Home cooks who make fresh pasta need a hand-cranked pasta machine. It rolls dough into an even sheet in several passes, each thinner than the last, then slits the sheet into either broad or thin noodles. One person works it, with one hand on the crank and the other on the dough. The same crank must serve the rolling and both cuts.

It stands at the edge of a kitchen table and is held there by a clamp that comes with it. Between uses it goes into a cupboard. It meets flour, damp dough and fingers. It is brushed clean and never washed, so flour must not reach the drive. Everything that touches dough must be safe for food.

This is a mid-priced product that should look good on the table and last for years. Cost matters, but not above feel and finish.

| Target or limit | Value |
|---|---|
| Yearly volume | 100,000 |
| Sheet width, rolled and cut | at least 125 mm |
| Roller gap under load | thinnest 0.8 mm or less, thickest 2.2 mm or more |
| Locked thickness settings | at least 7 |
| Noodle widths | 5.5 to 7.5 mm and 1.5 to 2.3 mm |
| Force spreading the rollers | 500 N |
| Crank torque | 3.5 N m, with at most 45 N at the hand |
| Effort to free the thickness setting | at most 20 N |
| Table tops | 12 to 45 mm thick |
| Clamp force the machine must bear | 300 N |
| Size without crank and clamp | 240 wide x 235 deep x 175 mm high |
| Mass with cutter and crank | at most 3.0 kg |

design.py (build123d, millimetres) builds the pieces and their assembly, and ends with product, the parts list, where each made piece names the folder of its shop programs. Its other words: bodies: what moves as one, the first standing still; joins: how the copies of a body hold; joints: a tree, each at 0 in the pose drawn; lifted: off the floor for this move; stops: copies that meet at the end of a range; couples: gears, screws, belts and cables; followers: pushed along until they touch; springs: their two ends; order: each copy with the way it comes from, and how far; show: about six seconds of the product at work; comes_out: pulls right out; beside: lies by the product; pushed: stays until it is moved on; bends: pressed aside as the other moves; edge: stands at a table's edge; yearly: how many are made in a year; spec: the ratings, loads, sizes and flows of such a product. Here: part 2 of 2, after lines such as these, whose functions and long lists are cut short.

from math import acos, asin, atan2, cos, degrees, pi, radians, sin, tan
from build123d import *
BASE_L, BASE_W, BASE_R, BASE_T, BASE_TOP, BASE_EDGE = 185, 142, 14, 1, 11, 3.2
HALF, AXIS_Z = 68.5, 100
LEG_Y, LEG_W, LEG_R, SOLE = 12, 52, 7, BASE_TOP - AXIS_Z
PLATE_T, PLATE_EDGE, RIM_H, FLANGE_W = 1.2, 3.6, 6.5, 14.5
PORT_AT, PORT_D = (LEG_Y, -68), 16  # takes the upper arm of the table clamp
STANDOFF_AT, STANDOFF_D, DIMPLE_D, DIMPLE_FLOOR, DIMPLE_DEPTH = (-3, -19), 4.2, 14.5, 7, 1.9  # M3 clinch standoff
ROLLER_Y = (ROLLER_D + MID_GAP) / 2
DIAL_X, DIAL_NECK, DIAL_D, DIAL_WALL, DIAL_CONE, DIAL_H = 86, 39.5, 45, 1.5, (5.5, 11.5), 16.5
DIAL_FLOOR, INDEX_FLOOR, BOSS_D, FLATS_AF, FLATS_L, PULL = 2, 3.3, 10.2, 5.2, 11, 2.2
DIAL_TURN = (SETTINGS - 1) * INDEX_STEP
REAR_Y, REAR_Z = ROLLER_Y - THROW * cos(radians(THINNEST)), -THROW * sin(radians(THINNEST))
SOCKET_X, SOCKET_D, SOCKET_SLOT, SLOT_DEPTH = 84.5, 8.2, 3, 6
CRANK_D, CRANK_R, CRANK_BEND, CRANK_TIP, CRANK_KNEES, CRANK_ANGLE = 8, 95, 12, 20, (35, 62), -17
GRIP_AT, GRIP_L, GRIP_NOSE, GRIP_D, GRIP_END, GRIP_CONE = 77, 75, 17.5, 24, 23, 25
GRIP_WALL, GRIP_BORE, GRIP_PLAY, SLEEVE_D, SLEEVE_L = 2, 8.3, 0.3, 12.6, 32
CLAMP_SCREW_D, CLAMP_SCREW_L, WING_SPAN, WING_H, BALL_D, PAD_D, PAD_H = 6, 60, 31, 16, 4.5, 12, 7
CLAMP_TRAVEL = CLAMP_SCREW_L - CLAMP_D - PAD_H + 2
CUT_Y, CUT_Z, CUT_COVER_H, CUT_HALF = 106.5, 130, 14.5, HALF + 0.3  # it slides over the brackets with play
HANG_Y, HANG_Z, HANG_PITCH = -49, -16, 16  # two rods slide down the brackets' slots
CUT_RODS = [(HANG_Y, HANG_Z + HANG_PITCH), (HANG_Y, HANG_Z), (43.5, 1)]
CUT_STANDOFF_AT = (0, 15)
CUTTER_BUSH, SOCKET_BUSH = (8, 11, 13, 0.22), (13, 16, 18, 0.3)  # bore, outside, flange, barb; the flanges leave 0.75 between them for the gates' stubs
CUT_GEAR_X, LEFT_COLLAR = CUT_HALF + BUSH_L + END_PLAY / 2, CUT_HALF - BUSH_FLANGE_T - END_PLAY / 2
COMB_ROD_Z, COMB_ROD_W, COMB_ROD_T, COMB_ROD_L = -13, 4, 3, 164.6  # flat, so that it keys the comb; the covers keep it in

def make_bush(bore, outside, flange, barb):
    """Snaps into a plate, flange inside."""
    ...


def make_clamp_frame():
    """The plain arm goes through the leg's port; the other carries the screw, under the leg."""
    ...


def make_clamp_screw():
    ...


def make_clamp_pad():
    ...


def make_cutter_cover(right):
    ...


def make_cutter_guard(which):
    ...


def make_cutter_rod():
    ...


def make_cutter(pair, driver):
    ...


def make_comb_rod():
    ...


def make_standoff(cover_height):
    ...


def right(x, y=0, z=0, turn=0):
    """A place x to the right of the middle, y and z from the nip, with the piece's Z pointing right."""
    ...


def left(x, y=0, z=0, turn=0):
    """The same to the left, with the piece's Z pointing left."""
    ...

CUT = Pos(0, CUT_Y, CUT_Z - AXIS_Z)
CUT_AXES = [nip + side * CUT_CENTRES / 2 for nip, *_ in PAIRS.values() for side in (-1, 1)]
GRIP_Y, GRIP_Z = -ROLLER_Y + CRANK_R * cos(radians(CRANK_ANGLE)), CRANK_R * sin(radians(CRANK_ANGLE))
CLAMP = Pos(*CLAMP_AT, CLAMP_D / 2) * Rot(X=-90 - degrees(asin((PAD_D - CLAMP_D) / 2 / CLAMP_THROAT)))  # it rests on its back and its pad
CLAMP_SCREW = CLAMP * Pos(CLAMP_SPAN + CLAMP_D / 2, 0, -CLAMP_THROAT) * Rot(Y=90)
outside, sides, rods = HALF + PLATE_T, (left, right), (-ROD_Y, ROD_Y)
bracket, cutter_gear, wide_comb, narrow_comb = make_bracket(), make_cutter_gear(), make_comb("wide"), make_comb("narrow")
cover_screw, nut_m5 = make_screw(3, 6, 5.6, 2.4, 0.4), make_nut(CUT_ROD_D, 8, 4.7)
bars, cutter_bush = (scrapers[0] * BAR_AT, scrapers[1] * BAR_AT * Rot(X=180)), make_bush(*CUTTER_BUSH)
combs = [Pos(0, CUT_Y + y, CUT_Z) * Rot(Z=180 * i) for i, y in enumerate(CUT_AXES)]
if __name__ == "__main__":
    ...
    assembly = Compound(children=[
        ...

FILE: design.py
        CUT * left(CUT_HALF) * make_cutter_cover(False),  # Left cutter cover-1
        CUT * right(CUT_HALF) * make_cutter_cover(True),  # Right cutter cover-1
        *[CUT * side(CUT_HALF, *CUT_STANDOFF_AT) * make_standoff(CUT_COVER_H) for side in sides],  # Cutter standoff

        *[CUT * side(CUT_HALF + CUT_COVER_H - DIMPLE_DEPTH, *CUT_STANDOFF_AT) * cover_screw for side in sides],  # Cover screw
        CUT * right(0) * make_cutter_guard("front"),  # Front cutter guard-1
        CUT * right(0) * make_cutter_guard("middle"),  # Middle cutter guard-1
        CUT * right(0) * make_cutter_guard("rear"),  # Rear cutter guard-1
        *[CUT * right(0, *at) * make_cutter_rod() for at in CUT_RODS],  # Cutter rod
        *[CUT * side(CUT_HALF + PLATE_T, *at) * nut_m5 for side in sides for at in CUT_RODS],  # Cutter nut
        *[CUT * left(CUT_HALF, y) * cutter_bush for y in CUT_AXES],  # Cutter bush
        *[CUT * right(CUT_HALF, y) * cutter_bush for y in CUT_AXES[1::2]],  # Cutter bush
        *[CUT * right(CUT_HALF, y) * make_bush(*SOCKET_BUSH) for y in CUT_AXES[::2]],  # Socket bush
        CUT * right(0, CUT_AXES[0]) * make_cutter("wide", True),  # Wide drive cutter-1
        CUT * right(0, CUT_AXES[1]) * make_cutter("wide", False),  # Wide idle cutter-1
        CUT * right(0, CUT_AXES[2]) * make_cutter("narrow", True),  # Narrow drive cutter-1
        CUT * right(0, CUT_AXES[3]) * make_cutter("narrow", False),  # Narrow idle cutter-1
        *[CUT * left(CUT_GEAR_X, y) * cutter_gear for y in CUT_AXES],  # Cutter gear
        *[place * wide_comb for place in combs[:2]],  # Wide comb
        *[place * narrow_comb for place in combs[2:]],  # Narrow comb
        *[CUT * right(0, y, COMB_ROD_Z) * make_comb_rod() for y in CUT_AXES],  # Comb rod
        CLAMP * make_clamp_frame(),  # Clamp frame-1
        CLAMP_SCREW * make_clamp_screw(),  # Clamp screw-1
        CLAMP_SCREW * Pos(Z=-CLAMP_SCREW_L) * make_clamp_pad(),  # Clamp pad-1
    ])


def copies(name, *numbers):
    return [f"{name}-{n}" for n in numbers]


def made(material, finish, *names, **more):
    return {name: {"folder": name.lower().replace(" ", "_"), "material": material, "finish": finish, **more} for name in names}


def hinge(name, on, moves, y, z, **more):
    return {"name": name, "type": "hinge", "on": on, "moves": moves, "at": [0, y, z], "axis": [-1, 0, 0], **more}


def put(way, travel, *names):
    return {"put": list(names), "from": way, "travel": travel}


def group(name, first, *steps):
    return {"group": name, "steps": [{"put": [first]}, *steps]}


L, R, ABOVE, BELOW, BEHIND = [-1, 0, 0], [1, 0, 0], [0, 0, 1], [0, 0, -1], [0, 1, 0]
ALONG_CRANK = [0, cos(radians(CRANK_ANGLE)), sin(radians(CRANK_ANGLE))]
CUTTERS = ["Wide drive", "Wide idle", "Narrow drive", "Narrow idle"]
LEFT_BUSHES, RIGHT_BUSHES = copies("Cutter bush", 1, 2, 3, 4), copies("Cutter bush", 5, 6) + copies("Socket bush", 1, 2)

product = {
    "name": "Pasta machine",
    "yearly": 100000,
    "pieces": {
        **made("high-strength steel HC420LA", "chrome", "Right plate"),  # its foot bears the clamp's force
        **made("steel DC01", "chrome", "Base", "Left plate", "Left cover", "Right cover", "Front guard", "Rear guard",
               "Dial cap", "Left cutter plate", "Right cutter plate", "Left cutter cover", "Right cutter cover",
               "Front cutter guard", "Middle cutter guard", "Rear cutter guard"),
        **made("mild steel S235", "chrome", *[f"{name} cutter" for name in CUTTERS]),  # they only shear dough, and stay soft
        **made("structural steel S355", "chrome", "Roller", "Cutter bracket"),
        **made("structural steel S355", "zinc steel", "Brace"),
        **made("cold-heading steel C10C", "zinc steel", "Spacer", "Foot sleeve"),
        **made("cold-heading steel C10C", "nickel", "Index pin", set=True),
        **made("steel C45", "nickel", "Front tie rod", "Rear tie rod", "Cutter rod", "Eccentric shaft"),
        **made("bolt steel 23MnB4", "chrome", "Crank"),
        **made("bolt steel 23MnB4", "zinc steel", "Clamp frame"),
        **made("sintered steel", "steel", "Gear", "Cutter gear"),
        **made("sintered stainless steel", "stainless steel", "Gear hub", "Socket hub", "Plain hub"),
        **made("stainless spring steel 301", "stainless steel", "Scraper", flexible=True),
        **made("stainless steel 304", "stainless steel", "Scraper bar", "Comb rod", "Dial spring"),
        **made("zinc", "chrome", "Dial"),
        **made("acetal (POM)", "white plastic", "Bush", "Cutter bush", "Socket bush", "Thrust washer", "Wide comb", "Narrow comb"),
        **made("PP", "black plastic", "Grip"),
        **made("rubber", "black rubber", "Foot"),
        "Base screw": {"bought": "ISO7045 M4x12"}, "Base nut": {"bought": "ISO10511 M4"}, "Cover screw": {"bought": "ISO7045 M3x6"},
        "Standoff": {"bought": "STANDOFF M3x14"}, "Cutter standoff": {"bought": "STANDOFF M3x12"},
        "Rivet": {"bought": "RIVET 3x3.2"},
        "Frame nut": {"bought": "ISO4032 M6"}, "Brace nut": {"bought": "ISO4035 M6"},
        "Cutter nut": {"bought": "ISO4032 M5"}, "Dial nut": {"bought": "ISO7040 M5"},
        "Dial washer": {"bought": "large or penny washer M5, 20 x 1.2", "material": "steel", "finish": "zinc steel"},

        "Cross pin": {"bought": "slotted spring pin ISO 8752 2.5 x 12, heavy duty, 4.38 kN", "material": "spring steel", "finish": "oiled spring steel", "grams": 0.274},
        "Grip washer": {"bought": "ISO7089 M8"},
        "Push-on washer": {"bought": "push-on axle cap 8 mm, domed, steel", "material": "spring steel", "finish": "zinc steel", "grams": 0.24},
        "Push-on cap": {"bought": "push-on axle cap 8 mm, domed, steel", "material": "zinc steel", "finish": "chrome", "grams": 1.28},
        "Clamp screw": {"bought": "wing screw M6 x 60 with ball point", "material": "steel", "finish": "zinc steel",
                        "threads": [{"male": True, "d": CLAMP_SCREW_D, "pitch": 1, "from": [0, 0, PAD_H - 2 - CLAMP_SCREW_L], "to": [0, 0, 0]}]},
        "Clamp pad": {"bought": "snap-on swivel thrust pad 12, for a 4.5 ball point", "material": "acetal (POM)", "finish": "black plastic"},
    },
    "bodies": {
        "frame": ["Base-1"],
        "front roller": ["Roller-1", "Gear hub-1", "Gear-1", "Socket hub-1"],
        "rear roller": ["Roller-2", "Gear hub-2", "Gear-2", "Plain hub-1", *copies("Thrust washer", 1, 2)],
        "eccentric": ["Eccentric shaft-1", "Dial spring-1", "Dial washer-1", "Dial nut-1"],
        "dial": ["Dial-1", "Dial cap-1"], "grip": ["Grip-1"],
        "crank": ["Crank-1", *copies("Cross pin", 1, 2), "Grip washer-1", "Push-on washer-1", "Push-on cap-1"],
        "clamp screw": ["Clamp screw-1", "Clamp pad-1"],
        "cutter head": [*[f"{side} cutter {piece}-1" for side in ("Left", "Right") for piece in ("plate", "cover")],
                        *[f"{which} cutter guard-1" for which in ("Front", "Middle", "Rear")],
                        *copies("Cutter rod", 1, 2, 3), *copies("Cutter nut", *range(1, 7)), *copies("Cutter standoff", 1, 2), *copies("Cover screw", 3, 4),
                        *copies("Wide comb", 1, 2), *copies("Narrow comb", 1, 2), *copies("Comb rod", 1, 2, 3, 4),
                        *LEFT_BUSHES, *RIGHT_BUSHES],
        **{name.lower(): [f"{name} cutter-1", f"Cutter gear-{i}"] for i, name in enumerate(CUTTERS, 1)},
    },

    "joins": [*[[hub, roller, "press"] for hub, roller in [("Gear hub-1", "Roller-1"), ("Socket hub-1", "Roller-1"), ("Gear hub-2", "Roller-2"), ("Plain hub-1", "Roller-2")]],
              *[join for i, side in enumerate(("Left", "Right"), 1) for join in (
                  [f"Bush-{i}", f"{side} plate-1", "snap"], [f"Standoff-{i}", f"{side} plate-1", "press"],
                  [f"Cutter standoff-{i}", f"{side} cutter plate-1", "press"])],
              *[[f"Scraper-{i}", f"Scraper bar-{i}", "weld"] for i in (1, 2)],
              *[[bush, f"{side} cutter plate-1", "snap"] for side, bushes in (("Left", LEFT_BUSHES), ("Right", RIGHT_BUSHES)) for bush in bushes],
              *[[f"Cutter gear-{i}", f"{name} cutter-1", "press"] for i, name in enumerate(CUTTERS, 1)],
              ["Index pin-1", "Brace-1", "stake"], ["Dial cap-1", "Dial-1", "press"], ["Push-on washer-1", "Crank-1", "press"],
              *[[f"Cross pin-{i}", "Crank-1", "press"] for i in (1, 2)], ["Clamp pad-1", "Clamp screw-1", "snap"]],
    "joints": [
        hinge("crank", "frame", "front roller", -ROLLER_Y, AXIS_Z, holds_by=["Scraper-1", "Roller-1"]),
        {"name": "plug", "type": "slide", "on": "front roller", "moves": "crank", "at": [SOCKET_X, -ROLLER_Y, AXIS_Z], "axis": R,
         "range": [0, CRANK_TIP + 2], "comes_out": True},
        hinge("grip", "crank", "grip", GRIP_Y, AXIS_Z + GRIP_Z, at=[SOCKET_X + GRIP_AT + SLEEVE_L / 2, GRIP_Y, AXIS_Z + GRIP_Z]),
        hinge("setting", "frame", "eccentric", ROLLER_Y, AXIS_Z, axis=R, range=[0, DIAL_TURN], after={"pull": PULL}, holds_by=["Index pin-1", "Dial-1"]),
        {"name": "pull", "type": "slide", "on": "eccentric", "moves": "dial", "at": [-DIAL_X, ROLLER_Y, AXIS_Z], "axis": L, "range": [0, PULL]},
        hinge("rear roller", "eccentric", "rear roller", REAR_Y, AXIS_Z + REAR_Z),
        {"name": "unhook", "type": "slide", "on": "frame", "moves": "cutter head", "at": [0, CUT_Y + HANG_Y, CUT_Z + HANG_Z], "axis": ABOVE,
         "range": [0, 2 * HANG_PITCH], "comes_out": True},
        *[hinge(name.lower(), "cutter head", name.lower(), CUT_Y + y, CUT_Z) for name, y in zip(CUTTERS, CUT_AXES)],
        {"name": "clamp", "type": "screw", "on": "frame", "moves": "clamp screw", "at": list(CLAMP_SCREW.position), "axis": R, "pitch": 1,
         "range": [0, 360 * CLAMP_TRAVEL], "lifted": True},
    ],
    "stops": [{"joint": "pull", "at": 0, "between": ["Dial-1", "Eccentric shaft-1"]},
              {"joint": "pull", "at": PULL, "between": ["Dial-1", "Dial washer-1"]},
              *[{"joint": "setting", "at": at, "between": ["Dial-1", "Index pin-1"]} for at in (0, DIAL_TURN)],
              {"joint": "plug", "at": 0, "between": ["Cross pin-1", "Socket hub-1"]},
              {"joint": "unhook", "at": 0, "between": ["Cutter rod-2", "Cutter bracket-1"]}],
    "couples": [{"follows": "wide idle", "drive": "wide drive", "ratio": -1, "between": ["Cutter gear-2", "Cutter gear-1"]},
                {"follows": "narrow idle", "drive": "narrow drive", "ratio": -1, "between": ["Cutter gear-4", "Cutter gear-3"]}],
    "followers": [{"joint": "rear roller", "between": ["Gear-2", "Gear-1"], "pushed": True}],
    # In use it stands at a table's edge, past which the crank swings, and the clamp in its port holds it down
    "edge": [1, 0, BASE_L / 2 + 5],
    "beside": ["Clamp frame-1", "Clamp screw-1", "Clamp pad-1"],
    "bends": [["Scraper-1", "Roller-1"], ["Scraper-2", "Roller-2"]],
    "springs": [{"copy": "Dial spring-1", "from": ["dial", [-DIAL_X - DIAL_FLOOR, ROLLER_Y, AXIS_Z]],
                 "to": ["eccentric", [-DIAL_X - FLATS_L, ROLLER_Y, AXIS_Z]]}],
    "order": [
        *[group(f"{side.lower()} side", f"{side} plate-1", put(way, 20, f"Standoff-{i}", f"Bush-{i}", f"Cutter bracket-{i}"),
                put(way, 10, *copies("Rivet", 2 * i - 1, 2 * i))) for i, side, way in ((1, "Left", R), (2, "Right", L))],
        group("front roller", "Roller-1", put(L, 15, "Gear hub-1"), put(R, 15, "Socket hub-1")),
        group("rear roller", "Roller-2", put(L, 15, "Gear hub-2"), put(R, 15, "Plain hub-1"),
              put(L, 15, "Thrust washer-1"), put(R, 200, "Eccentric shaft-1")),
        group("brace", "Brace-1", put(L, 10, "Index pin-1")),
        *[group(f"scraper {i}", f"Scraper-{i}", put(R, 160, f"Scraper bar-{i}")) for i in (1, 2)],
        {"put": ["@left side"]}, put(R, 20, "Front tie rod-1", "Rear tie rod-1"), put(R, 20, "@front roller"), put(R, 45, "@rear roller"), put(R, 15, "Thrust washer-2"),
        put(R, 160, "@scraper 1"), put(R, 160, "@scraper 2"), put(R, 160, "Front guard-1", "Rear guard-1"), put(R, 25, "@right side"),
        put(L, 15, "Gear-1"), put(L, 40, "Gear-2"), put(L, 20, "Spacer-1", "Spacer-2"), put(L, 35, "@brace"),
        put(L, 10, "Brace nut-1", "Brace nut-2"), put(R, 10, "Frame nut-1", "Frame nut-2"),
        put(BELOW, 10, "Base-1"), put(BELOW, 15, "Foot-1", "Foot-2"), put(BELOW, 10, *copies("Foot sleeve", 1, 2, 3, 4)),
        put(L, 20, "Base nut-1", "Base nut-2"), put(R, 20, "Base nut-3", "Base nut-4"), put(BELOW, 20, *copies("Base screw", 1, 2, 3, 4)),
        put(L, 40, "Left cover-1"), put(R, 20, "Right cover-1"), put(L, 10, "Cover screw-1"), put(R, 10, "Cover screw-2"),
        *[put(L, 25, f"{name}-1") for name in ("Dial", "Dial spring", "Dial washer", "Dial nut", "Dial cap")],
        group("left cutter side", "Left cutter plate-1", put(R, 20, "Cutter standoff-1", *LEFT_BUSHES)),
        group("right cutter side", "Right cutter plate-1", put(L, 20, "Cutter standoff-2", *RIGHT_BUSHES[:2]), put(L, 20, *RIGHT_BUSHES[2:])),
        # The cutters lie in mesh in a jig; their gears are pressed on against an anvil at the far ends, before the combs go in
        group("cutter head", "Wide drive cutter-1", put(ABOVE, 20, "Wide idle cutter-1", "Narrow drive cutter-1"), put(ABOVE, 20, "Narrow idle cutter-1"),
              put(L, 15, "@left cutter side"), put(R, 15, *copies("Cutter rod", 1, 2, 3)),
              put(R, 10, "Front cutter guard-1", "Middle cutter guard-1", "Rear cutter guard-1"), put(R, 20, "@right cutter side"),
              put(L, 10, *copies("Cutter nut", 1, 2, 3)), put(R, 10, *copies("Cutter nut", 4, 5, 6)),
              put(L, 15, *copies("Cutter gear", 1, 3)), put(L, 15, *copies("Cutter gear", 2, 4)),
              put(BELOW, 25, *copies("Wide comb", 1, 2), *copies("Narrow comb", 1, 2)), put(R, 180, *copies("Comb rod", 1, 2, 3, 4)),
              put(L, 20, "Left cutter cover-1"), put(R, 20, "Right cutter cover-1"), put(L, 10, "Cover screw-3"), put(R, 10, "Cover screw-4")),
        put(ABOVE, 40, "@cutter head"),
        group("crank", "Crank-1", put(ALONG_CRANK, 15, *copies("Cross pin", 1, 2)),
              put(R, 45, "Grip-1"), put(R, 50, "Grip washer-1"), put(R, 50, "Push-on washer-1", "Push-on cap-1")), put(R, 25, "@crank"),
        group("clamp", "Clamp frame-1", put(R, 65, "Clamp screw-1"), put(L, 10, "Clamp pad-1")), put(BEHIND, 60, "@clamp"),
    ],
    "show": [{"move": {"pull": PULL}, "seconds": 0.4}, {"move": {"setting": DIAL_TURN}, "seconds": 1.2}, {"move": {"pull": 0}, "seconds": 0.4},
             {"move": {"crank": 720}, "seconds": 4, "steady": True}],
    "spec": {"size": [None, None, 156], "grams": 2900,
             "loads": [{"joint": "crank", "newton_metres": 3.5},
                       {"on": "Right plate-1", "newtons": 300, "way": BELOW, "at": [HALF + PLATE_T / 2, LEG_Y, AXIS_Z + PORT_AT[1] - PORT_D / 2]}]},
}
